Hello,

We build refrigerated high-speed centrifuges and need a fixed-angle rotor for eight 50 mL tubes. Research labs will use it to pellet cells and proteins. We expect to sell about 600 a year. It is a premium product: safety and long life come before price.

The tubes are the round-bottom high-speed kind, 29 mm across and 104 mm long, or up to 111 mm with a cap no wider than the tube. A full one weighs up to 100 g. We want at least 45,000 g at the tube bottom at our top speed of 20,500 rpm. A tube that has lost its cap must still come out with a hook.

The chamber takes a rotor 260 mm across and 170 mm tall, with everything that sticks up. One person lifts it, so keep it under 7.5 kg empty, with its lid. People will also lift it loaded by whatever is on top, and that must hold.

Our spindle is a cone, 15° a side, 80 mm long and 22 mm across at its upper end. In that end are a left-hand 1/4-20 UNC hole, 10 mm deep, and two flat-ended pins on a 17.2 mm circle. The pins are 2.5 to 3.2 mm thick and stand 4 mm up. Drive and brake torque stay under 3 N m.

A spill must stay inside. Users load and close the rotor in a safety cabinet, carry it closed, and fix it to the spindle and take it off without opening it. They do all this with gloved hands, without tools and with no more than 3 N m. A lid from the 4 °C cold room must go onto a rotor at 30 °C.

The rotor is washed in mild detergent, wiped with 70% ethanol and autoclaved open at 121 °C. Expect five runs a day. We must be able to tell users when to retire it.

Regards

The designer's answer:

**What the speed does to everything**

At 20,500 rpm the rotor turns at 2,147 rad/s, so ω² is 4.61 × 10⁶. For 45,000 g the tube bottom must lie at least 45,000 × 9.81 / 4.61 × 10⁶ = 96 mm from the axis. A 100 g tube presses outward with at most 0.1 × 4.61 × 10⁶ × 0.107 = 49 kN at the radius chosen below. Five runs a day also make this a fatigue case.

**Fitting eight tubes into the cone**

1. *Radius: 107 mm to the tube bottom, body 230 mm across.* This gives 50,300 g. Filling more of the chamber costs mass: at 250 mm across and the same height, 6.8 kg becomes about 6.8 × (250/230)² = 8.0 kg, which is over the limit.

2. *Angle: 34°.* The tubes lean together at the top, so the caps of neighbours decide how far in the mouths can go. With mouths centred 45.5 mm from the axis, 29 mm caps pass each other by 1.1 mm. At 40° the mouths would move in to 38.5 mm and the caps would collide. At 25° they would move out to 57 mm and the opening would grow by about 25 mm, with a larger and more highly stressed lid.

3. *Cavities: 29.3 mm bore, 98.4 mm deep, round floor.* The tube has 0.26 mm of play after coating and is supported over nearly its whole length. A notch 5 mm wide and 3.5 mm deep on the inner side lets a hook in. It ramps out into the wall at 25° and has a flat root, to keep the stress there near that of the cavity wall.

4. *Body: forged aluminium 7075-T6, hard anodised.* A plain disc of this radius with a centre hole bears 0.825 × 2,810 × 4.61 × 10⁶ × 0.115² = 141 MPa. With cavities and 115 g in each I estimate 177 MPa, against a yield of about 400 MPa in a thick forging. Titanium is stronger, but the same shape would weigh 6.8 × 4,430 / 2,810 = 10.7 kg. The foot is rounded at 21 mm to follow the cavity floors, and the wall outside a cavity is nowhere under 5.8 mm.

**Two clamps on one axis**

5. *Separate clamps for lid and spindle.* One central bolt through lid and rotor would be simpler, but taking the rotor off the spindle would free the lid. Instead a hollow stud holds the lid to the rotor, and a second stud inside it holds the rotor to the spindle. The lid knob is 56 mm across and red. The spindle knob above it is a black 44 mm star, so fingers reach the lower one round it.

6. *Both threads left-hand.* The spindle's hole is left-hand. With the lid thread the same, both knobs tighten the same way, and clamping the rotor tends to tighten the lid. Loosening the upper knob drags the other way, after normal tightening with at most an estimated 1.8 N m against the 2.2 N m that frees the lid. After a strong hand's 10 N m the stud pulls 7.9 kN, and at a friction of 0.15 its washers, 5 mm in mean radius, drag with 7.9 × 0.15 × 5 = 5.9 N m. But that force also presses the lid stud down, onto the PEEK washer or the lid thread. The washer, 7.6 mm in mean radius, holds with 7.9 × 0.15 × 7.6 = 9.0 N m; the thread, which would have to climb, with 7.9 × (0.15 × 5.6 / cos 30° + 1.25 / 2π) = 9.2 N m. A greased thread under dry steel washers could still let the lid open on a spill, so this has to be tested; if the lid stud slips, the red knob needs a latch to the lid.

7. *Lid stud: stainless 303, M12 × 1.25, 7.5 mm engaged.* The lid closes in six turns. The knob slides on a PEEK washer, so the lid sinks without turning on its seals.

8. *Spindle stud: 17-4PH, aged.* At 2.5 N m it pulls about 2,500 / (0.2 × 6.35) = 2.0 kN. A strong hand might reach 10 N m, or 7.9 kN. In the 4.7 mm undercut that is 454 MPa before torsion, too much for soft stainless. The same force pushes down through the lid stud, where it gives 272 MPa on the 29 mm² of the thread root, so that stud needs cold-drawn bar. The stud slides up 9 mm, which puts its tip 2.3 mm above the spindle's end while the rotor is lowered. A steel ring stops it there and keeps it captive.

**Meeting the spindle**

9. *A steel adapter on the hub.* Threads and drive pins cut into the body would wear out the costliest piece. The adapter is 17-4PH, held by four M4 cap screws, with four set screws to lock it. Its underside stays 0.5 mm above the spindle's end, so the taper alone seats the rotor.

10. *Ring groove and pointed pins.* The spindle's pins enter a groove 3.5 mm wide at any angle, then turn until they meet two hardened pins in the adapter. If one pin takes all 3 N m, it bears 3,000 / 8.6 = 349 N. At a lever of 3.85 mm that bends the 2.5 mm pin to 876 MPa, which hardened 420 stands. The spindle's flat-ended pins can still hold the rotor up on the points of ours, 4 − 0.5 = 3.5 mm high. The stud then still catches 9 − 2.3 − 3.5 = 3.2 mm of thread, so the rotor can be clamped off its taper and come loose at speed. Our pins must therefore be sprung, to give way; room for the springs has to be worked out and may take a thicker adapter.

**Keeping a spill in**

11. *A closed ring-shaped chamber.* One face O-ring seals lid to rim. A second seals a plug in the lid, the seat, to the adapter. Both have 2.5 mm cord in 2 mm of height, about 19% of squeeze. Two thinner O-rings close the ways round the adapter and the seat. The seat stops 0.25 mm above the adapter, so the rim is the only stop.

12. *Lid: 7075-T6, 138 mm across.* Its underside is vaulted 3.5 mm above the rim plane, which clears a 111 mm capped tube by 0.9 mm. Its skirt has 0.24 mm of play on the rim before coating and at least 0.09 mm after a 40 µm coat and tolerances.

**Making 600 a year**

- Rotor body: forged disc, bought aged and ultrasonically tested; turned, cavities milled on a tilted axis, shot peened, balanced, hard anodised 40 µm. Fits need play for the coat, and no heat above 121 °C may follow the temper.
- Lid and seat: turned from bar, face grooves milled, anodised. Skirt, seal land and groove are cut in one clamping; the groove depth is held within 0.05 mm.
- Adapter: turned, milled, drilled, aged, passivated. The groove is wide enough for a cutter.
- Studs and pins: turned, with knurled ends for pressing. Stud threads have reliefs.
- Knobs: 6061-T6, turned and anodised; the star's flutes are milled.
- Bought: screws, O-rings, washers and retaining rings, all in FKM, PEEK or stainless steel.

**Putting it together**

1. Press the pins into the adapter and add its O-ring. Set it in the hub; fit cap screws, then set screws, with threadlocker.
2. Press the lid stud into the red knob. Add top washer, lid, seat washer and retaining ring.
3. Push in the seat with its O-ring, then stretch both face O-rings into their grooves.
4. Press the star knob onto the spindle stud. Add flat, split and flat washers and the O-ring.
5. Pass it through the lid stud, push it down and clip on the captive ring.
6. Screw on the lid; balance, spin test and leak test.

**Check against the brief**

| Target | Verdict |
|---|---|
| Eight tubes, to 111 mm capped | Met: nominally 0.9 mm to the lid and 1.1 mm between caps, of which the tubes' play takes less than 0.5 mm |
| 45,000 g | Met: 50,300 g |
| 100 g tubes | To be tested: estimated 0.44 of yield with 115 g |
| Hook | To be tested |
| 260 × 170 mm | Met: 230 × 152 mm with the star knob raised |
| 7.5 kg | Met: 6.8 kg |
| Lifting by the top | To be tested: the star knob hangs on its press fit |
| Spindle fit | Not yet met: a rotor that lands pin on pin stands high until it is turned, and can be clamped like that |
| 3 N m of drive torque | To be checked with sprung pins: pressed ones stand it, even one alone |
| Spill stays in | To be tested |
| Carried, fixed and removed closed | To be tested: the clamps are separate, but loosening the spindle knob drags on the lid stud, which only friction holds |
| Gloved hands, 3 N m | To be tested: estimated 2.6 N m for the lid, 2.5 N m for the spindle |
| Cold lid | Met with a 40 µm coat: 26 °C takes 0.08 mm of at least 0.09 mm. The coat on rim and skirt must be held under 48 µm, where 0.24 − 0.063 − 2 × 0.048 = 0.081 mm is left |
| Washing, ethanol, 121 °C | Materials suit; autoclave cycles to be tested |
| Retirement | To be tested: a cycle test sets the number of runs |
| Premium cost | Not costed |

Trade-offs I accept:
- The body has a finite life. Runs must be logged, the rotor inspected yearly, and retired at any pit or crack in a cavity or notch.
- The drive pins sit in blind holes and are renewed with the adapter.

Open point, which the model below still lacks:
- Sprung drive pins: no release without them.

design.py (build123d, millimetres) builds the pieces and their assembly, and ends with product, the parts list, where each made piece names the folder of its shop programs. Its other words: bodies: what moves as one, the first standing still; joins: how the copies of a body hold; joints: a tree, each at 0 in the pose drawn; after: joints that move first; holds_by: the pair that keeps a setting, or hand, or load; loose: taken away before the rest moves; flexible: thin and springy; stops: copies that meet at the end of a range; order: each copy with the way it comes from, and how far; show: about six seconds of the product at work; hosted: borne by the machine named in part_of; part_of: the larger machine; yearly: how many are made in a year; spec: the ratings, loads, sizes and flows of such a product; turn: leaves its place by turning; tolerances: datums, sizes and fits that matter, by piece.

FILE: design.py
from math import atan, cos, degrees, radians, sin, sqrt, tan

from build123d import *


# Rotor body
BODY_R, BODY_H, FOOT_R, CONE = 115, 106, 21, 35
RIM_R, RIM_IN, RIM_CHAMFER, NECK_FILLET, FILLET = 65, 58.5, 0.5, 1, 2.5
FLOOR_Z, HUB_Z, HUB_R, HUB_FOOT_R = 81, 88.5, 20.5, 27
TAPER, TAPER_TOP, TAPER_D = 15, 83, 22  # takes the centrifuge's spindle cone, 15 degrees a side and 22 at its top
SPIGOT_D, BREAK = 23, 0.2
COAT = 0.04  # of hard anodising, half of which grows outward; the rim and the adapter's seat have play for it
PLACES, ANGLE, MOUTH_R, MOUTH_Z = 8, 34, 45.5, 90
CAVITY_D, R_MAX = 29.3, 107  # takes round-bottom 50 mL tubes, 29 x 104
SPOT_D, SPOT_DEPTH, LEAD_IN = 32.5, 0.3, 0.5
NOTCH_W, NOTCH_OUT = 5, 3.5  # lets a hook in beside the tube
NOTCH_RAMP, NOTCH_CORNER = 25, 2  # it runs out into the wall and has a flat root, so it bears no more stress than the cavity
NOTCH = Pos(-CAVITY_D / 2 - NOTCH_OUT, 0, 0) * Rot(0, -NOTCH_RAMP, 0)
BALL_DEPTH = (R_MAX - CAVITY_D / 2 - MOUTH_R) / sin(radians(ANGLE))
CAVITIES = [Rot(0, 0, 360 / PLACES * (k + 0.5)) * Pos(MOUTH_R, 0, MOUTH_Z) * Rot(0, -ANGLE, 0) for k in range(PLACES)]

# Seals: two face rings close the chamber, and two joint rings shut the ways round the adapter and the seat
RIM_RING, SEAT_RING, FACE_CORD, GROOVE_W, GROOVE_H = 117, 15, 2.5, 3.1, 2  # 19% of squeeze on the stretched cord
STRETCH = 1.03  # keeps the face rings in the lifted lid; they are drawn stretched
JOINT_CORD, JOINT_STEP, JOINT_L = 1.5, 1.2, 2.2  # 20% of squeeze
RIM_GROOVE_R, SEAT_GROOVE_R = STRETCH * RIM_RING / 2, STRETCH * SEAT_RING / 2

# Drive adapter; z = 0 lies on the hub
FLANGE_T, SLOT_W, EDGE = 7.5, 8, 0.4
SCREWS, SCREW_R, SET_R = 4, 16.75, 15.25
SCREW_D, SCREW_PITCH, SCREW_HEAD_D, SCREW_HEAD_H, SCREW_CLEAR = 4, 0.7, 7, 4, 4.5
SCREW_L, SET_L, TAP_DEPTH, DRILL_DEPTH = 10, 6, 8, 10.5
SPIGOT_H, SPIGOT_PLAY, RACE_W, RACE_DEPTH, RACE_LEAD = 5, COAT + 0.04, 3.5, 5, 0.3  # the spindle's two pins enter the race
PINS, PIN_R, PIN_D, PIN_L, PIN_PRESS, PIN_LAND, PIN_HOLE_DEPTH = 2, 8.6, 2.5, 10, 0.04, 0.2, 5.5
LID_THREAD, LID_PITCH = 12, 1.25  # M12 x 1.25, left hand
THREAD_PLAY = 0.06  # the threads that a hand runs are cut so much under size outside and over size inside
FLANGE_Z = HUB_Z + FLANGE_T

# Lid and seat; z = 0 is the lid's face that lands on the rim, and the seat's own top
LID_R, LID_T, SKIRT, LID_CHAMFER = 69, 7, 3, 1
LID_BORE, SKIRT_PLAY = 12.2, 0.12  # the skirt centres the lid within 0.09 once both are anodised, and a cold lid fits a warm body
VAULT_R, VAULT_H, VAULT_ROUND, LID_CONE = 51, 3.5, 10, 14  # the underside rises over the tubes, and clears 29 x 111 with the cap
SEAT_D, SEAT_TOP, SEAT_PLAY, SEAT_LEAD = SPIGOT_D + 2 * JOINT_STEP, 4, 0.1, 1  # the seat is a plug that its joint ring holds
SEAT_BORE, SEAT_ROOM_D, SEAT_ROOM_H, JOINT_Z, WAIST_Z, WAIST_R, WAIST_DEPTH = 12.5, 20, 3, -4.5, -10, 2, 0.8
SEAT_GAP = 0.25  # over the adapter, so that the rim is the stop
SEAT_H, SEAT_GROOVE_H = BODY_H + SEAT_TOP - FLANGE_Z - SEAT_GAP, GROOVE_H - SEAT_GAP

# Lid knob and its hollow stud; z = 0 is the knob's underside
KNOB_D, KNOB_H, KNOB_EDGE, WELL_D = 56, 10, 1, 19.5
KNOB_BORE, KNOB_PRESS, KNURL_Z, WELL_DEPTH, HEAD_D, HEAD_T = 12.5, 0.06, 0.6, 5.5, 18, 1.5
THRUST_OD, THRUST_T, SHIM_T, END_PLAY = 18, 1.5, 1, 0.3  # both washers' bores lie near the top of their tolerance
ENGAGED, LID_THREAD_L, RELIEF_D, RELIEF_W, TIP_CHAMFER, STUD_BORE, KEEPER_ROOM_D = 7.5, 9, 10.3, 2.5, 0.8, 6.5, 8.5
CLIP_D, CLIP_OD, CLIP_T, CLIP_GROOVE_W, LUG_D, LUG_HOLE = 11.5, 15.1, 1, 1.1, 3.3, 1.7  # DIN 471, 12 x 1
KNOB_Z, HEAD_Z = LID_T + THRUST_T, KNOB_H - WELL_DEPTH + HEAD_T
CLIP_Z = SEAT_TOP - END_PLAY - SHIM_T - CLIP_T - KNOB_Z
STUD_L = BODY_H + KNOB_Z - FLANGE_Z + ENGAGED

# Spindle knob and its stud; z = 0 is the underside of the stud's collar
LOBES, STAR_R, FLUTE_R, FLUTE_DEPTH, LOBE_FILLET = 7, 22, 12, 3, 3
STAR_TOP, STAR_T, STAR_EDGE, DISH_D, CORE_D, CORE_TOP = 18, 9, 2, 27, 9.5, 13.5
STEM_D, STEM_FILLET, COLLAR_D, COLLAR_T, CORE_PRESS = 15, 2, 13, 1.5, 0.04
WASHER_ID, WASHER_OD, WASHER_T = 7.1, 18.6, 1.6
SPLIT_ID, SPLIT_OD, SPLIT_T = 6.6, 12.4, 1.6  # the split washer is twice as high when free, and is drawn as clamped
SPINDLE_THREAD, SPINDLE_PITCH, SPINDLE_THREAD_L = 6.35, 1.27, 6.5  # 1/4-20 UNC, left hand, for the spindle's hole
SHANK_L, FLOAT, UNDERCUT_D, UNDERCUT_W = 49, 9, 4.7, 2  # one diameter of it enters the spindle
KEEPER_Z, KEEPER_D, KEEPER_OD, KEEPER_T, KEEPER_GAP, KEEPER_GROOVE_W = -39.3, 5.6, 8.1, 0.65, 5, 0.75  # a steel ring keeps it captive
SEAL_Z, SEAL_CORD, SEAL_GROOVE_D, SEAL_GROOVE_W = -21, 1, 4.8, 1.4  # its O-ring never leaves the lid stud's bore; 15% of squeeze
COLLAR_Z = HEAD_Z + 2 * WASHER_T + SPLIT_T
UNDERCUT_Z = SPINDLE_THREAD_L - SHANK_L
STEP_Z = COLLAR_Z + FLOAT + KEEPER_Z + KEEPER_T

LID_AT, LID_LEAN, STAR_TURN = (-193, -41), 64, 13
TILT = atan((SHANK_L - KNOB_Z - COLLAR_Z - FLOAT - SKIRT) / (LID_R - LID_CHAMFER - SPINDLE_THREAD / 2 + TIP_CHAMFER))
LID = Pos(*LID_AT, (LID_R - LID_CHAMFER) * sin(TILT) + SKIRT * cos(TILT)) * Rot(0, 0, LID_LEAN) * Rot(degrees(TILT), 0, 0)
KNOB = LID * Pos(0, 0, KNOB_Z)
STAR = KNOB * Pos(0, 0, COLLAR_Z + FLOAT) * Rot(0, 0, STAR_TURN)

# The hand lifts the lid and swings it half round, which brings it level over the rotor
UP = Plane(LID).z_dir
SWING = (UP + Vector(0, 0, 1)).normalized()
LEVEL_Z = LID.position.dot(SWING) / SWING.Z
LIFT, CLOSED = 135, BODY_H - LEVEL_Z
LID_TURN, SEAL_TURN = 360 * ENGAGED / LID_PITCH, 360 * (FACE_CORD - GROOVE_H) / LID_PITCH
STAR_SPIN, SPRING_TURN = 360 * FLOAT / SPINDLE_PITCH, 360 * SPLIT_T / SPINDLE_PITCH

BASE, TOP = (Align.CENTER, Align.CENTER, Align.MIN), (Align.CENTER, Align.CENTER, Align.MAX)


def corners(sketch, *points):
    return [sketch.vertices().sort_by_distance((*p, 0))[0] for p in points]


def bowl_r(z):
    """The bowl is square to the cavities."""
    return MOUTH_R + (z - MOUTH_Z) / tan(radians(ANGLE))


def body_section():
    foot = (BODY_R - FOOT_R * (1 - cos(radians(CONE))), FOOT_R * (1 + sin(radians(CONE))))
    neck = (RIM_R, foot[1] + (foot[0] - RIM_R) / tan(radians(CONE)))
    wall = (RIM_IN, MOUTH_Z + (RIM_IN - MOUTH_R) * tan(radians(ANGLE)))
    floor = (bowl_r(FLOOR_Z), FLOOR_Z), (HUB_FOOT_R, FLOOR_Z)
    gland = (SPIGOT_D / 2 + JOINT_STEP, HUB_Z), (SPIGOT_D / 2 + JOINT_STEP, HUB_Z - JOINT_L), (SPIGOT_D / 2, HUB_Z - JOINT_L)
    throat = (SPIGOT_D / 2, TAPER_TOP - (SPIGOT_D - TAPER_D) / 2 / tan(radians(TAPER)))
    mouth = (TAPER_D / 2 + TAPER_TOP * tan(radians(TAPER)), 0)
    with BuildSketch() as section:
        with BuildLine():
            RadiusArc((BODY_R - FOOT_R, 0), foot, -FOOT_R)
            Polyline(foot, neck, (RIM_R, BODY_H), (RIM_IN, BODY_H), wall, *floor, (HUB_R, HUB_Z),
                     *gland, throat, mouth, (BODY_R - FOOT_R, 0))
        make_face()
        fillet(corners(section, neck), NECK_FILLET)
        fillet(corners(section, mouth, *floor), FILLET)
        chamfer(corners(section, (RIM_R, BODY_H), (RIM_IN, BODY_H), gland[0]), RIM_CHAMFER)
        chamfer(corners(section, gland[2]), BREAK)
    return section.sketch


def cavity():
    """The room for one tube, down from its mouth at z = 0: spot face, lead-in, bore, round floor and notch."""
    r, above = CAVITY_D / 2, 3
    with BuildPart() as room:
        with BuildSketch(Plane.XZ):
            with BuildLine():
                Polyline((0, -BALL_DEPTH - r), (0, above), (SPOT_D / 2, above), (SPOT_D / 2, -SPOT_DEPTH),
                         (r + LEAD_IN, -SPOT_DEPTH), (r, -SPOT_DEPTH - LEAD_IN), (r, -BALL_DEPTH))
                RadiusArc((r, -BALL_DEPTH), (0, -BALL_DEPTH - r), r)
            make_face()
        revolve(axis=Axis.Z)
        with BuildSketch(Plane(NOTCH).offset(above)), Locations((NOTCH_OUT, 0)):
            RectangleRounded(2 * NOTCH_OUT, NOTCH_W, NOTCH_CORNER)
        extrude(amount=-NOTCH_OUT / sin(radians(NOTCH_RAMP)) - 2 * above)
    return room.part


def make_rotor_body():
    with BuildPart() as body:
        revolve(Plane.XZ * body_section(), Axis.Z)
        with Locations(*CAVITIES):
            add(cavity(), mode=Mode.SUBTRACT)
        with Locations((0, 0, HUB_Z)), PolarLocations(SCREW_R, SCREWS):
            Cylinder(SCREW_D / 2, TAP_DEPTH, align=TOP, mode=Mode.SUBTRACT)
            Cylinder((SCREW_D - SCREW_PITCH) / 2, DRILL_DEPTH, align=TOP, mode=Mode.SUBTRACT)
    return body.part


def make_drive_adapter():
    with BuildPart() as adapter:
        Cylinder(HUB_R, FLANGE_T, align=BASE)
        chamfer(adapter.edges().sort_by(Axis.Z)[-1], EDGE)
        Cylinder((SPIGOT_D - SPIGOT_PLAY) / 2, SPIGOT_H, align=TOP)
        with BuildSketch(Plane.XY.offset(-SPIGOT_H)):
            Circle(PIN_R + RACE_W / 2)
            Circle(PIN_R - RACE_W / 2, mode=Mode.SUBTRACT)
        extrude(amount=RACE_DEPTH, mode=Mode.SUBTRACT)
        chamfer(adapter.edges().group_by(Axis.Z)[0], RACE_LEAD)
        with Locations(Pos(0, 0, -SPIGOT_H) * Rot(180, 0, 0)):
            CounterSinkHole(LID_THREAD / 2, LID_THREAD / 2 + RACE_LEAD, counter_sink_angle=90)
        with Locations((0, 0, RACE_DEPTH - SPIGOT_H)), PolarLocations(PIN_R, PINS):
            Cylinder(PIN_D / 2, PIN_HOLE_DEPTH, align=BASE, mode=Mode.SUBTRACT)
        with Locations((0, 0, FLANGE_T)):
            CounterSinkHole(LID_THREAD / 2, LID_THREAD / 2 + EDGE, counter_sink_angle=90)
            with PolarLocations(SCREW_R, SCREWS):
                Hole(SCREW_CLEAR / 2)
            with PolarLocations(SET_R, SCREWS, 180 / SCREWS):
                CounterSinkHole(SCREW_D / 2, SCREW_D / 2 + EDGE, counter_sink_angle=90)
        with BuildSketch(Plane.XY.offset(FLANGE_T)), PolarLocations(SCREW_R + SLOT_W / 2, SCREWS):
            SlotCenterToCenter(SLOT_W, SLOT_W)
        extrude(amount=-SCREW_HEAD_H, mode=Mode.SUBTRACT)
    return adapter.part


def lid_section():
    skirt, slope, middle = RIM_R + SKIRT_PLAY, radians(LID_CONE), VAULT_H - VAULT_ROUND
    vault = (VAULT_R - VAULT_ROUND * sin(slope), middle + VAULT_ROUND * cos(slope))
    land, boss = (VAULT_R + sqrt(VAULT_ROUND**2 - middle**2), 0), (vault[0] - (vault[1] + SKIRT) / tan(slope), -SKIRT)
    lead = (SEAT_D / 2, SEAT_LEAD - SKIRT), (SEAT_D / 2 + EDGE, -SKIRT)
    with BuildSketch() as section:
        with BuildLine():
            RadiusArc(vault, land, VAULT_ROUND)
            Polyline(land, (skirt, 0), (skirt, -SKIRT), (LID_R, -SKIRT), (LID_R, LID_T), (LID_BORE / 2, LID_T),
                     (LID_BORE / 2, SEAT_TOP), (SEAT_D / 2, SEAT_TOP), *lead, boss, vault)
        make_face()
        chamfer(corners(section, (LID_R, LID_T), (LID_R, -SKIRT)), LID_CHAMFER)
        chamfer(corners(section, (skirt, -SKIRT)), EDGE)
    return section.sketch


def make_lid():
    with BuildPart() as lid:
        revolve(Plane.XZ * lid_section(), Axis.Z)
        with BuildSketch():
            Circle(RIM_GROOVE_R + GROOVE_W)
            Circle(RIM_GROOVE_R, mode=Mode.SUBTRACT)
        extrude(amount=GROOVE_H, mode=Mode.SUBTRACT)
    return lid.part


def make_lid_seat():
    with BuildPart() as seat:
        Cylinder((SEAT_D - SEAT_PLAY) / 2, SEAT_H, align=TOP)
        chamfer(seat.edges().filter_by(GeomType.CIRCLE), EDGE)
        with BuildSketch(Plane.XZ):
            with Locations((SEAT_D / 2, JOINT_Z)):
                Rectangle(2 * JOINT_STEP, JOINT_L)
            with Locations(((SEAT_D - SEAT_PLAY) / 2 - WAIST_DEPTH + WAIST_R, WAIST_Z)):
                Circle(WAIST_R)  # fingers pull the seat out by its waist, which bares the retaining ring
        revolve(axis=Axis.Z, mode=Mode.SUBTRACT)
        CounterBoreHole(SEAT_BORE / 2, SEAT_ROOM_D / 2, SEAT_ROOM_H)
        with BuildSketch(Plane.XY.offset(-SEAT_H)):
            Circle(SEAT_GROOVE_R + GROOVE_W)
            Circle(SEAT_GROOVE_R, mode=Mode.SUBTRACT)
        extrude(amount=SEAT_GROOVE_H, mode=Mode.SUBTRACT)
    return seat.part


def make_lid_knob():
    with BuildPart() as knob:
        Cylinder(KNOB_D / 2, KNOB_H, align=BASE)  # finely knurled for a gloved hand
        fillet(knob.edges().filter_by(GeomType.CIRCLE), KNOB_EDGE)
        with Locations((0, 0, KNOB_H)):
            CounterBoreHole(KNOB_BORE / 2, WELL_D / 2, WELL_DEPTH)
        with Locations((0, 0, KNOB_H - WELL_DEPTH)):
            CounterSinkHole(KNOB_BORE / 2, KNOB_BORE / 2 + EDGE, counter_sink_angle=90)
    return knob.part


def make_lid_stud():
    with BuildPart() as stud:
        with Locations((0, 0, HEAD_Z)):
            Cylinder(LID_THREAD / 2, HEAD_Z + STUD_L, align=TOP)
            Cylinder((KNOB_BORE + KNOB_PRESS) / 2, HEAD_Z - KNURL_Z, align=TOP)  # knurled
            Cylinder(HEAD_D / 2, HEAD_T, align=TOP)
        Cone(LID_THREAD / 2, (KNOB_BORE + KNOB_PRESS) / 2, KNURL_Z, align=BASE)
        chamfer(stud.edges().sort_by(Axis.Z)[0], TIP_CHAMFER)
        with BuildSketch(Plane.XZ):
            with Locations((RELIEF_D / 2, LID_THREAD_L - STUD_L)):
                Rectangle(LID_THREAD, RELIEF_W, align=Align.MIN)
            with Locations((CLIP_D / 2, CLIP_Z)):
                Rectangle(LID_THREAD, CLIP_GROOVE_W, align=Align.MIN)
        revolve(axis=Axis.Z, mode=Mode.SUBTRACT)
        with Locations((0, 0, HEAD_Z)):
            CounterSinkHole(STUD_BORE / 2, STUD_BORE / 2 + EDGE, counter_sink_angle=60)
        with Locations((0, 0, STEP_Z)):
            Cylinder(KEEPER_ROOM_D / 2, STUD_L, align=TOP, mode=Mode.SUBTRACT)
    return stud.part


def make_spindle_stud():
    with BuildPart() as stud:
        Cylinder(SPINDLE_THREAD / 2, SHANK_L, align=TOP)
        chamfer(stud.edges().sort_by(Axis.Z)[0], TIP_CHAMFER)
        Cylinder(COLLAR_D / 2, COLLAR_T, align=BASE)
        Cylinder((CORE_D + CORE_PRESS) / 2, CORE_TOP, align=BASE)  # knurled
        chamfer(stud.edges().sort_by(Axis.Z)[-1], BREAK)
        with BuildSketch(Plane.XZ):
            for d, z, width in (UNDERCUT_D, UNDERCUT_Z, UNDERCUT_W), (KEEPER_D, KEEPER_Z, KEEPER_GROOVE_W), (SEAL_GROOVE_D, SEAL_Z, SEAL_GROOVE_W):
                with Locations((d / 2, z)):
                    Rectangle(SPINDLE_THREAD, width, align=Align.MIN)
        revolve(axis=Axis.Z, mode=Mode.SUBTRACT)
    return stud.part


def star_outline():
    with BuildSketch() as star:
        Circle(STAR_R)
        with PolarLocations(STAR_R - FLUTE_DEPTH + FLUTE_R, LOBES):
            Circle(FLUTE_R, mode=Mode.SUBTRACT)
        fillet(star.vertices(), LOBE_FILLET)
    return star.sketch


def make_spindle_knob():
    neck = STAR_TOP - STAR_T
    with BuildPart() as knob:
        extrude(Pos(0, 0, neck) * star_outline(), STAR_T)
        fillet(knob.edges().filter_by(GeomType.CIRCLE), STAR_EDGE)
        with Locations((0, 0, neck)):
            Cylinder(STEM_D / 2, neck - COLLAR_T, align=TOP)
        fillet(knob.edges().filter_by(GeomType.CIRCLE).sort_by_distance((0, 0, neck))[0], STEM_FILLET)
        with Locations((0, 0, STAR_TOP)):
            Cone(CORE_D / 2, DISH_D / 2, STAR_TOP - CORE_TOP, align=TOP, mode=Mode.SUBTRACT)
        with Locations(Pos(0, 0, COLLAR_T) * Rot(180, 0, 0)):
            CounterSinkHole(CORE_D / 2, CORE_D / 2 + EDGE, counter_sink_angle=90)
    return knob.part


def make_washer(bore, outside, thickness, gap=0):
    with BuildPart() as washer:
        Cylinder(outside / 2, thickness, align=BASE)
        Hole(bore / 2)
        if gap:
            with Locations((outside / 2, 0)):
                Box(outside, gap, 2 * thickness, mode=Mode.SUBTRACT)
    return washer.part


def make_retaining_ring():
    with BuildPart() as ring:
        with BuildSketch():
            Circle(CLIP_OD / 2)
            with PolarLocations((CLIP_D + LUG_D) / 2, 2, -17, 34, endpoint=True):
                Circle(LUG_D / 2)
                Circle(LUG_HOLE / 2, mode=Mode.SUBTRACT)
            Circle(CLIP_D / 2, mode=Mode.SUBTRACT)
            Rectangle(CLIP_OD, 1.5, align=(Align.MIN, Align.CENTER), mode=Mode.SUBTRACT)
        extrude(amount=CLIP_T)
    return ring.part


def make_o_ring(bore, cord):
    with BuildPart() as ring:
        Torus((bore + cord) / 2, cord / 2)
    return ring.part


def make_socket_screw(length, key, head_d=0, head_h=0):
    with BuildPart() as screw:
        Cylinder(SCREW_D / 2, length, align=TOP)
        chamfer(screw.edges().sort_by(Axis.Z)[0], EDGE)
        if head_d:
            Cylinder(head_d / 2, head_h, align=BASE)
            chamfer(screw.edges().sort_by(Axis.Z)[-1], EDGE)
        with BuildSketch(Plane.XY.offset(head_h)):
            RegularPolygon(key / 2, 6, major_radius=False)
        extrude(amount=-2.2, mode=Mode.SUBTRACT)
    return screw.part


def make_drive_pin():
    with BuildPart() as pin:
        Cylinder(PIN_D / 2, RACE_DEPTH, align=BASE)
        chamfer(pin.edges().sort_by(Axis.Z)[0], (PIN_D - PIN_LAND) / 2)  # the point slips past the spindle's pins
        with Locations((0, 0, RACE_DEPTH)):
            Cylinder((PIN_D + PIN_PRESS) / 2, PIN_L - RACE_DEPTH, align=BASE)  # knurled
        chamfer(pin.edges().sort_by(Axis.Z)[-1], BREAK)
    return pin.part


if __name__ == "__main__":
    cap_screw, set_screw = make_socket_screw(SCREW_L, 3, SCREW_HEAD_D, SCREW_HEAD_H), make_socket_screw(SET_L, 2)
    pin, washer, joint_ring = make_drive_pin(), make_washer(WASHER_ID, WASHER_OD, WASHER_T), make_o_ring(SPIGOT_D, JOINT_CORD)
    assembly = Compound(children=[
        Location() * make_rotor_body(),  # Rotor body-1
        Pos(0, 0, HUB_Z) * make_drive_adapter(),  # Drive adapter-1
        Pos(0, 0, HUB_Z - JOINT_L / 2) * joint_ring,  # Joint O-ring-1
        *[Pos(0, 0, HUB_Z - SPIGOT_H) * at * pin for at in PolarLocations(PIN_R, PINS)],  # Drive pin
        *[Pos(0, 0, FLANGE_Z - SCREW_HEAD_H) * at * cap_screw for at in PolarLocations(SCREW_R, SCREWS)],  # Cap screw
        *[Pos(0, 0, HUB_Z + SET_L) * at * set_screw for at in PolarLocations(SET_R, SCREWS, 180 / SCREWS)],  # Set screw
        LID * make_lid(),  # Lid-1
        LID * Pos(0, 0, GROOVE_H - FACE_CORD / 2) * make_o_ring(2 * RIM_GROOVE_R, FACE_CORD),  # Rim O-ring-1
        LID * Pos(0, 0, SEAT_TOP) * make_lid_seat(),  # Lid seat-1
        LID * Pos(0, 0, SEAT_TOP + JOINT_Z) * joint_ring,  # Joint O-ring-2
        LID * Pos(0, 0, SEAT_TOP - SEAT_H + SEAT_GROOVE_H - FACE_CORD / 2) * make_o_ring(2 * SEAT_GROOVE_R, FACE_CORD),  # Seat O-ring-1
        LID * Pos(0, 0, LID_T) * make_washer(LID_BORE, THRUST_OD, THRUST_T),  # Top washer-1
        KNOB * make_lid_knob(),  # Lid knob-1
        KNOB * make_lid_stud(),  # Lid stud-1
        KNOB * Pos(0, 0, CLIP_Z + CLIP_T) * make_washer(LID_BORE, THRUST_OD, SHIM_T),  # Seat washer-1
        KNOB * Pos(0, 0, CLIP_Z) * make_retaining_ring(),  # Retaining ring-1
        KNOB * Pos(0, 0, HEAD_Z) * washer,  # Flat washer-1
        KNOB * Pos(0, 0, HEAD_Z + WASHER_T) * make_washer(SPLIT_ID, SPLIT_OD, SPLIT_T, 1),  # Lock washer-1
        KNOB * Pos(0, 0, COLLAR_Z - WASHER_T) * washer,  # Flat washer-2
        STAR * make_spindle_stud(),  # Spindle stud-1
        STAR * make_spindle_knob(),  # Spindle knob-1
        STAR * Pos(0, 0, SEAL_Z + SEAL_GROOVE_W / 2) * make_o_ring(SEAL_GROOVE_D, SEAL_CORD),  # Stud O-ring-1
        STAR * Pos(0, 0, KEEPER_Z) * make_washer(KEEPER_D, KEEPER_OD, KEEPER_T, KEEPER_GAP),  # Stud ring-1
    ])

BLACK, STEEL = "#141416 anodised aluminium", "stainless steel"
ON_ROTOR = {"lid.slide": CLOSED, "lid.turn": 180}
TUBE = "round-bottom 50 mL tube, 29 x 104, to 111 with its cap"
LID_CLAMP = [["Lid knob-1", "Top washer-1"], ["Lid stud-1", "Drive adapter-1"], ["Rim O-ring-1", "Rotor body-1"], ["Seat O-ring-1", "Drive adapter-1"]]
SPINDLE_CLAMP = [["Stud O-ring-1", "Lid stud-1"], "thread and taper of the centrifuge's spindle"]
KNOB_GRIP = (KNOB * Pos(KNOB_D / 2, 0, 0.7 * KNOB_H)).position
STAR_GRIP = (STAR * Pos(-STAR_R, 0, STAR_TOP - STAR_T / 2)).position

product = {
    "name": "Fixed-angle centrifuge rotor, 8 x 50 mL",
    "yearly": 600,
    "part_of": "high-speed centrifuge",
    "pieces": {
        # The body is cut from a forged disc, heat treated at the forge; a rotor maker has five axes for the cavities, here a dividing head
        "Rotor body": {"folder": "rotor_body", "material": "aluminium 7075-T6", "finish": BLACK},
        "Drive adapter": {"folder": "drive_adapter", "material": "stainless steel 17-4PH", "finish": "#5a5450 steel"},
        "Lid": {"folder": "lid", "material": "aluminium 7075-T6", "finish": BLACK},
        "Lid seat": {"folder": "lid_seat", "material": "aluminium 7075-T6", "finish": BLACK},
        "Lid knob": {"folder": "lid_knob", "material": "aluminium 6061-T6", "finish": "#8e1618 anodised aluminium"},
        "Lid stud": {"folder": "lid_stud", "material": "stainless steel 303", "finish": STEEL},
        "Spindle stud": {"folder": "spindle_stud", "material": "stainless steel 17-4PH", "finish": STEEL},
        "Spindle knob": {"folder": "spindle_knob", "material": "aluminium 6061-T6", "finish": BLACK},
        "Drive pin": {"folder": "drive_pin", "material": "stainless steel 420", "finish": STEEL},
        # Cap screws and set screws are set with threadlocker
        "Cap screw": {"bought": "ISO4762 M4x10", "material": "stainless steel 316", "finish": STEEL},
        "Set screw": {"bought": "ISO4026 M4x6", "material": "stainless steel 316", "finish": STEEL},
        "Rim O-ring": {"bought": "ORING 117x2.5, 60 Shore A", "material": "rubber FKM"},
        "Seat O-ring": {"bought": "ORING 15x2.5, 60 Shore A", "material": "rubber FKM"},
        "Joint O-ring": {"bought": "ORING 22.5x1.5", "material": "rubber FKM"},
        "Stud O-ring": {"bought": "ORING 4.5x1", "material": "rubber FKM"},
        "Top washer": {"bought": "thrust washer 12 x 18 x 1.5", "material": "PEEK", "finish": "black plastic"},
        "Seat washer": {"bought": "thrust washer 12 x 18 x 1", "material": "PEEK", "finish": "black plastic"},
        "Retaining ring": {"bought": "retaining ring DIN 471 12 x 1", "material": "stainless spring steel 301", "finish": STEEL, "flexible": True},
        "Stud ring": {"bought": "crescent retaining ring for a 1/4 in shaft", "material": "stainless spring steel 301", "finish": STEEL, "flexible": True},
        "Flat washer": {"bought": "flat washer 1/4 in, type B regular", "material": "stainless steel 304", "finish": "#77777a steel"},
        "Lock washer": {"bought": "split lock washer 1/4 in", "material": "stainless spring steel 301", "finish": STEEL},
    },
    "tolerances": {  # before anodising
        "Rotor body": {"features": [{"at": [0, 0, BODY_H - SKIRT / 2], "d": 2 * RIM_R, "size": "js8"}]},
        "Lid": {"features": [{"at": [0, 0, -SKIRT / 2], "d": 2 * (RIM_R + SKIRT_PLAY), "size": "JS8"},
                             {"at": [RIM_GROOVE_R + GROOVE_W / 2, 0, GROOVE_H], "place": 0.05}]},
    },
    "bodies": {
        "rotor": ["Rotor body-1"],
        "lid": ["Lid-1", "Rim O-ring-1", "Lid seat-1", "Joint O-ring-2", "Seat O-ring-1", "Top washer-1"],
        "lid knob": ["Lid knob-1", "Lid stud-1", "Seat washer-1", "Retaining ring-1", "Flat washer-1", "Lock washer-1", "Flat washer-2"],
        "spindle knob": ["Spindle knob-1", "Spindle stud-1", "Stud O-ring-1", "Stud ring-1"],
    },
    "joins": [
        *[[f"Drive pin-{k + 1}", "Drive adapter-1", "press"] for k in range(PINS)],
        ["Lid stud-1", "Lid knob-1", "press"], ["Spindle knob-1", "Spindle stud-1", "press"],
        ["Retaining ring-1", "Lid stud-1", "snap"], ["Stud ring-1", "Spindle stud-1", "snap"],
        ["Joint O-ring-2", "Lid seat-1", "press"], ["Joint O-ring-2", "Lid-1", "press"],  # squeezed between the two, it grips with about 20 N
        ["Rim O-ring-1", "Lid-1", "press"], ["Seat O-ring-1", "Lid seat-1", "press"],  # they hold by their own stretch
        # The washers lie loose in the lid knob's well, captive on the spindle stud
        ["Flat washer-1", "Lid stud-1", "rests"], ["Lock washer-1", "Flat washer-1", "rests"], ["Flat washer-2", "Lock washer-1", "rests"],
    ],
    "joints": [
        # Nothing guides the lid: this is the hand's way from the bench to the rotor, where it lands on the rim at ON_ROTOR
        {"name": "lid", "type": "turn-slide", "on": "rotor", "moves": "lid", "at": (LID.position + Vector(0, 0, LEVEL_Z)) / 2, "axis": [0, 0, 1],
         "about": SWING, "range": {"slide": [0, LIFT], "turn": [0, 180]}, "after": {"lid.slide": LIFT}, "loose": True},
        # It turns in the lid; its left-hand thread draws the lid down by ENGAGED until it lands on the rim, a travel that lid.slide carries
        {"name": "lid knob", "type": "hinge", "on": "lid", "moves": "lid knob", "at": KNOB.position, "axis": UP, "range": [0, LID_TURN], "after": ON_ROTOR,
         "holds_by": ["Lid stud-1", "Drive adapter-1"]},
        {"name": "spindle knob", "type": "screw", "on": "lid knob", "moves": "spindle knob", "at": KNOB.position, "axis": UP, "pitch": -SPINDLE_PITCH,
         "range": [0, STAR_SPIN], "after": ON_ROTOR, "hosted": True, "holds_by": ["Stud O-ring-1", "Lid stud-1"]},
    ],
    "stops": [{"joint": "spindle knob", "at": STAR_SPIN, "between": ["Spindle stud-1", "Flat washer-2"]},
              {"joint": "spindle knob", "at": 0, "between": ["Stud ring-1", "Lid stud-1"]}],
    "order": [
        {"put": ["Rotor body-1"]},
        {"group": "adapter", "steps": [
            {"put": ["Drive adapter-1"]},
            {"put": ["Joint O-ring-1", *[f"Drive pin-{k + 1}" for k in range(PINS)]], "from": [0, 0, -1], "travel": 15}]},
        {"put": ["@adapter"], "from": [0, 0, 1], "travel": 30},
        *[{"put": [f"{screw}-{k + 1}" for k in range(SCREWS)], "from": [0, 0, 1], "travel": 30} for screw in ("Cap screw", "Set screw")],
        {"group": "lid", "steps": [
            {"put": ["Lid knob-1"]},
            {"put": ["Lid stud-1"], "from": UP, "travel": 40},
            {"group": "seat", "steps": [{"put": ["Lid seat-1"]}, {"put": ["Joint O-ring-2"], "from": UP, "travel": 10}]},
            *[{"put": [copy], "from": -UP, "travel": 40}
              for copy in ("Top washer-1", "Lid-1", "Seat washer-1", "Retaining ring-1", "@seat", "Seat O-ring-1", "Rim O-ring-1")],
            {"group": "spindle knob", "steps": [
                {"put": ["Spindle stud-1"]},
                {"put": ["Spindle knob-1"], "from": UP, "travel": 20},
                *[{"put": [copy], "from": -UP, "travel": 50} for copy in ("Flat washer-2", "Lock washer-1", "Flat washer-1", "Stud O-ring-1")]]},
            {"put": ["@spindle knob"], "from": UP, "travel": 55},
            # The stud is pushed down until its groove stands clear of the lid stud, and the ring goes on from the side
            {"put": ["Stud ring-1"], "path": [-FLOAT * UP, -10 * Plane(STAR).x_dir]}]},
        {"put": ["@lid"], "from": [0, 0, 1], "travel": LIFT},
    ],
    "show": [
        {"move": {"lid.slide": LIFT}, "seconds": 0.8},
        {"move": {"lid.turn": 180}, "seconds": 1},
        {"move": {"lid.slide": CLOSED + ENGAGED}, "seconds": 0.5},
        {"move": {"lid knob": LID_TURN, "lid.slide": CLOSED}, "seconds": 1.8},  # the thread draws the lid onto the rim
        {"move": {"spindle knob": STAR_SPIN}, "seconds": 2},
    ],
    "spec": {
        "rpm": 20500, "rcf": 50228, "grams": 6800, "range_c": [-20, 121], "meets": ["water", "ethanol", "autoclave"],
        "wetted": ["Rotor body-1", "Drive adapter-1", "Lid-1", "Lid seat-1", "Cap screw-1", "Set screw-1", "Rim O-ring-1", "Seat O-ring-1", "Joint O-ring-1"],
        "mates": [],
        "acts": [
            {"act": "tube into hole", "mate": TUBE, "hold": "Rotor body-1", "by": ["air past the tube"],
             "curve": [[0, -0.5], [95, -0.3], [98, 2]], "source": "worked"},
            {"act": "lift", "joint": "lid.slide", "from": 0, "to": LIFT, "grip": "Lid knob-1", "at": KNOB_GRIP, "hold": "Rotor body-1", "by": [],
             "curve": [[0, 4.1], [LIFT, 4.1]], "source": "worked"},
            {"act": "carry lid over rotor", "joint": "lid.turn", "from": 0, "to": 180, "grip": "Lid knob-1", "at": KNOB_GRIP, "hold": "Rotor body-1", "by": [],
             "curve": [[0, -0.4], [60, -0.6], [180, 0.4]], "source": "worked"},
            {"act": "rotor lid", "joint": "lid knob", "from": 0, "to": LID_TURN, "grip": "Lid knob-1", "at": KNOB_GRIP, "hold": "Rotor body-1", "by": LID_CLAMP,
             "curve": [[0, 20], [LID_TURN - SEAL_TURN, 20], [LID_TURN - 10, 1900], [LID_TURN, 2600]], "source": "worked"},
            # It is carried in both hands, round its foot
            {"act": "lift", "mate": "centrifuge spindle", "grip": "Rotor body-1", "at": [BODY_R, 0, FOOT_R], "by": [],
             "curve": [[0, 72], [TAPER_TOP, 72]], "source": "worked, with eight full tubes"},
            {"act": "rotor fix", "joint": "spindle knob", "from": 0, "to": STAR_SPIN, "grip": "Spindle knob-1", "at": STAR_GRIP, "hold": "Rotor body-1",
             "by": SPINDLE_CLAMP, "curve": [[0, 25], [STAR_SPIN - SPRING_TURN, 25], [STAR_SPIN - 20, 900], [STAR_SPIN, 2500]], "source": "worked"},
            {"act": "rotor release", "joint": "spindle knob", "from": STAR_SPIN, "to": 0, "grip": "Spindle knob-1", "at": STAR_GRIP, "hold": "Rotor body-1",
             "by": SPINDLE_CLAMP, "curve": [[STAR_SPIN, 1800], [STAR_SPIN - 20, 650], [STAR_SPIN - SPRING_TURN, 25], [0, 25]], "source": "worked"},
            {"act": "rotor lid open", "joint": "lid knob", "from": LID_TURN, "to": 0, "grip": "Lid knob-1", "at": KNOB_GRIP, "hold": "Rotor body-1", "by": LID_CLAMP,
             "curve": [[LID_TURN, 2200], [LID_TURN - 10, 1600], [LID_TURN - SEAL_TURN, 20], [0, 20]], "source": "worked"},
            {"act": "tube from hole", "mate": TUBE, "hold": "Rotor body-1", "by": ["air past the tube"],
             "curve": [[0, 1.5], [5, 0.9], [98, 0.7]], "source": "worked"},
        ],
    },
}
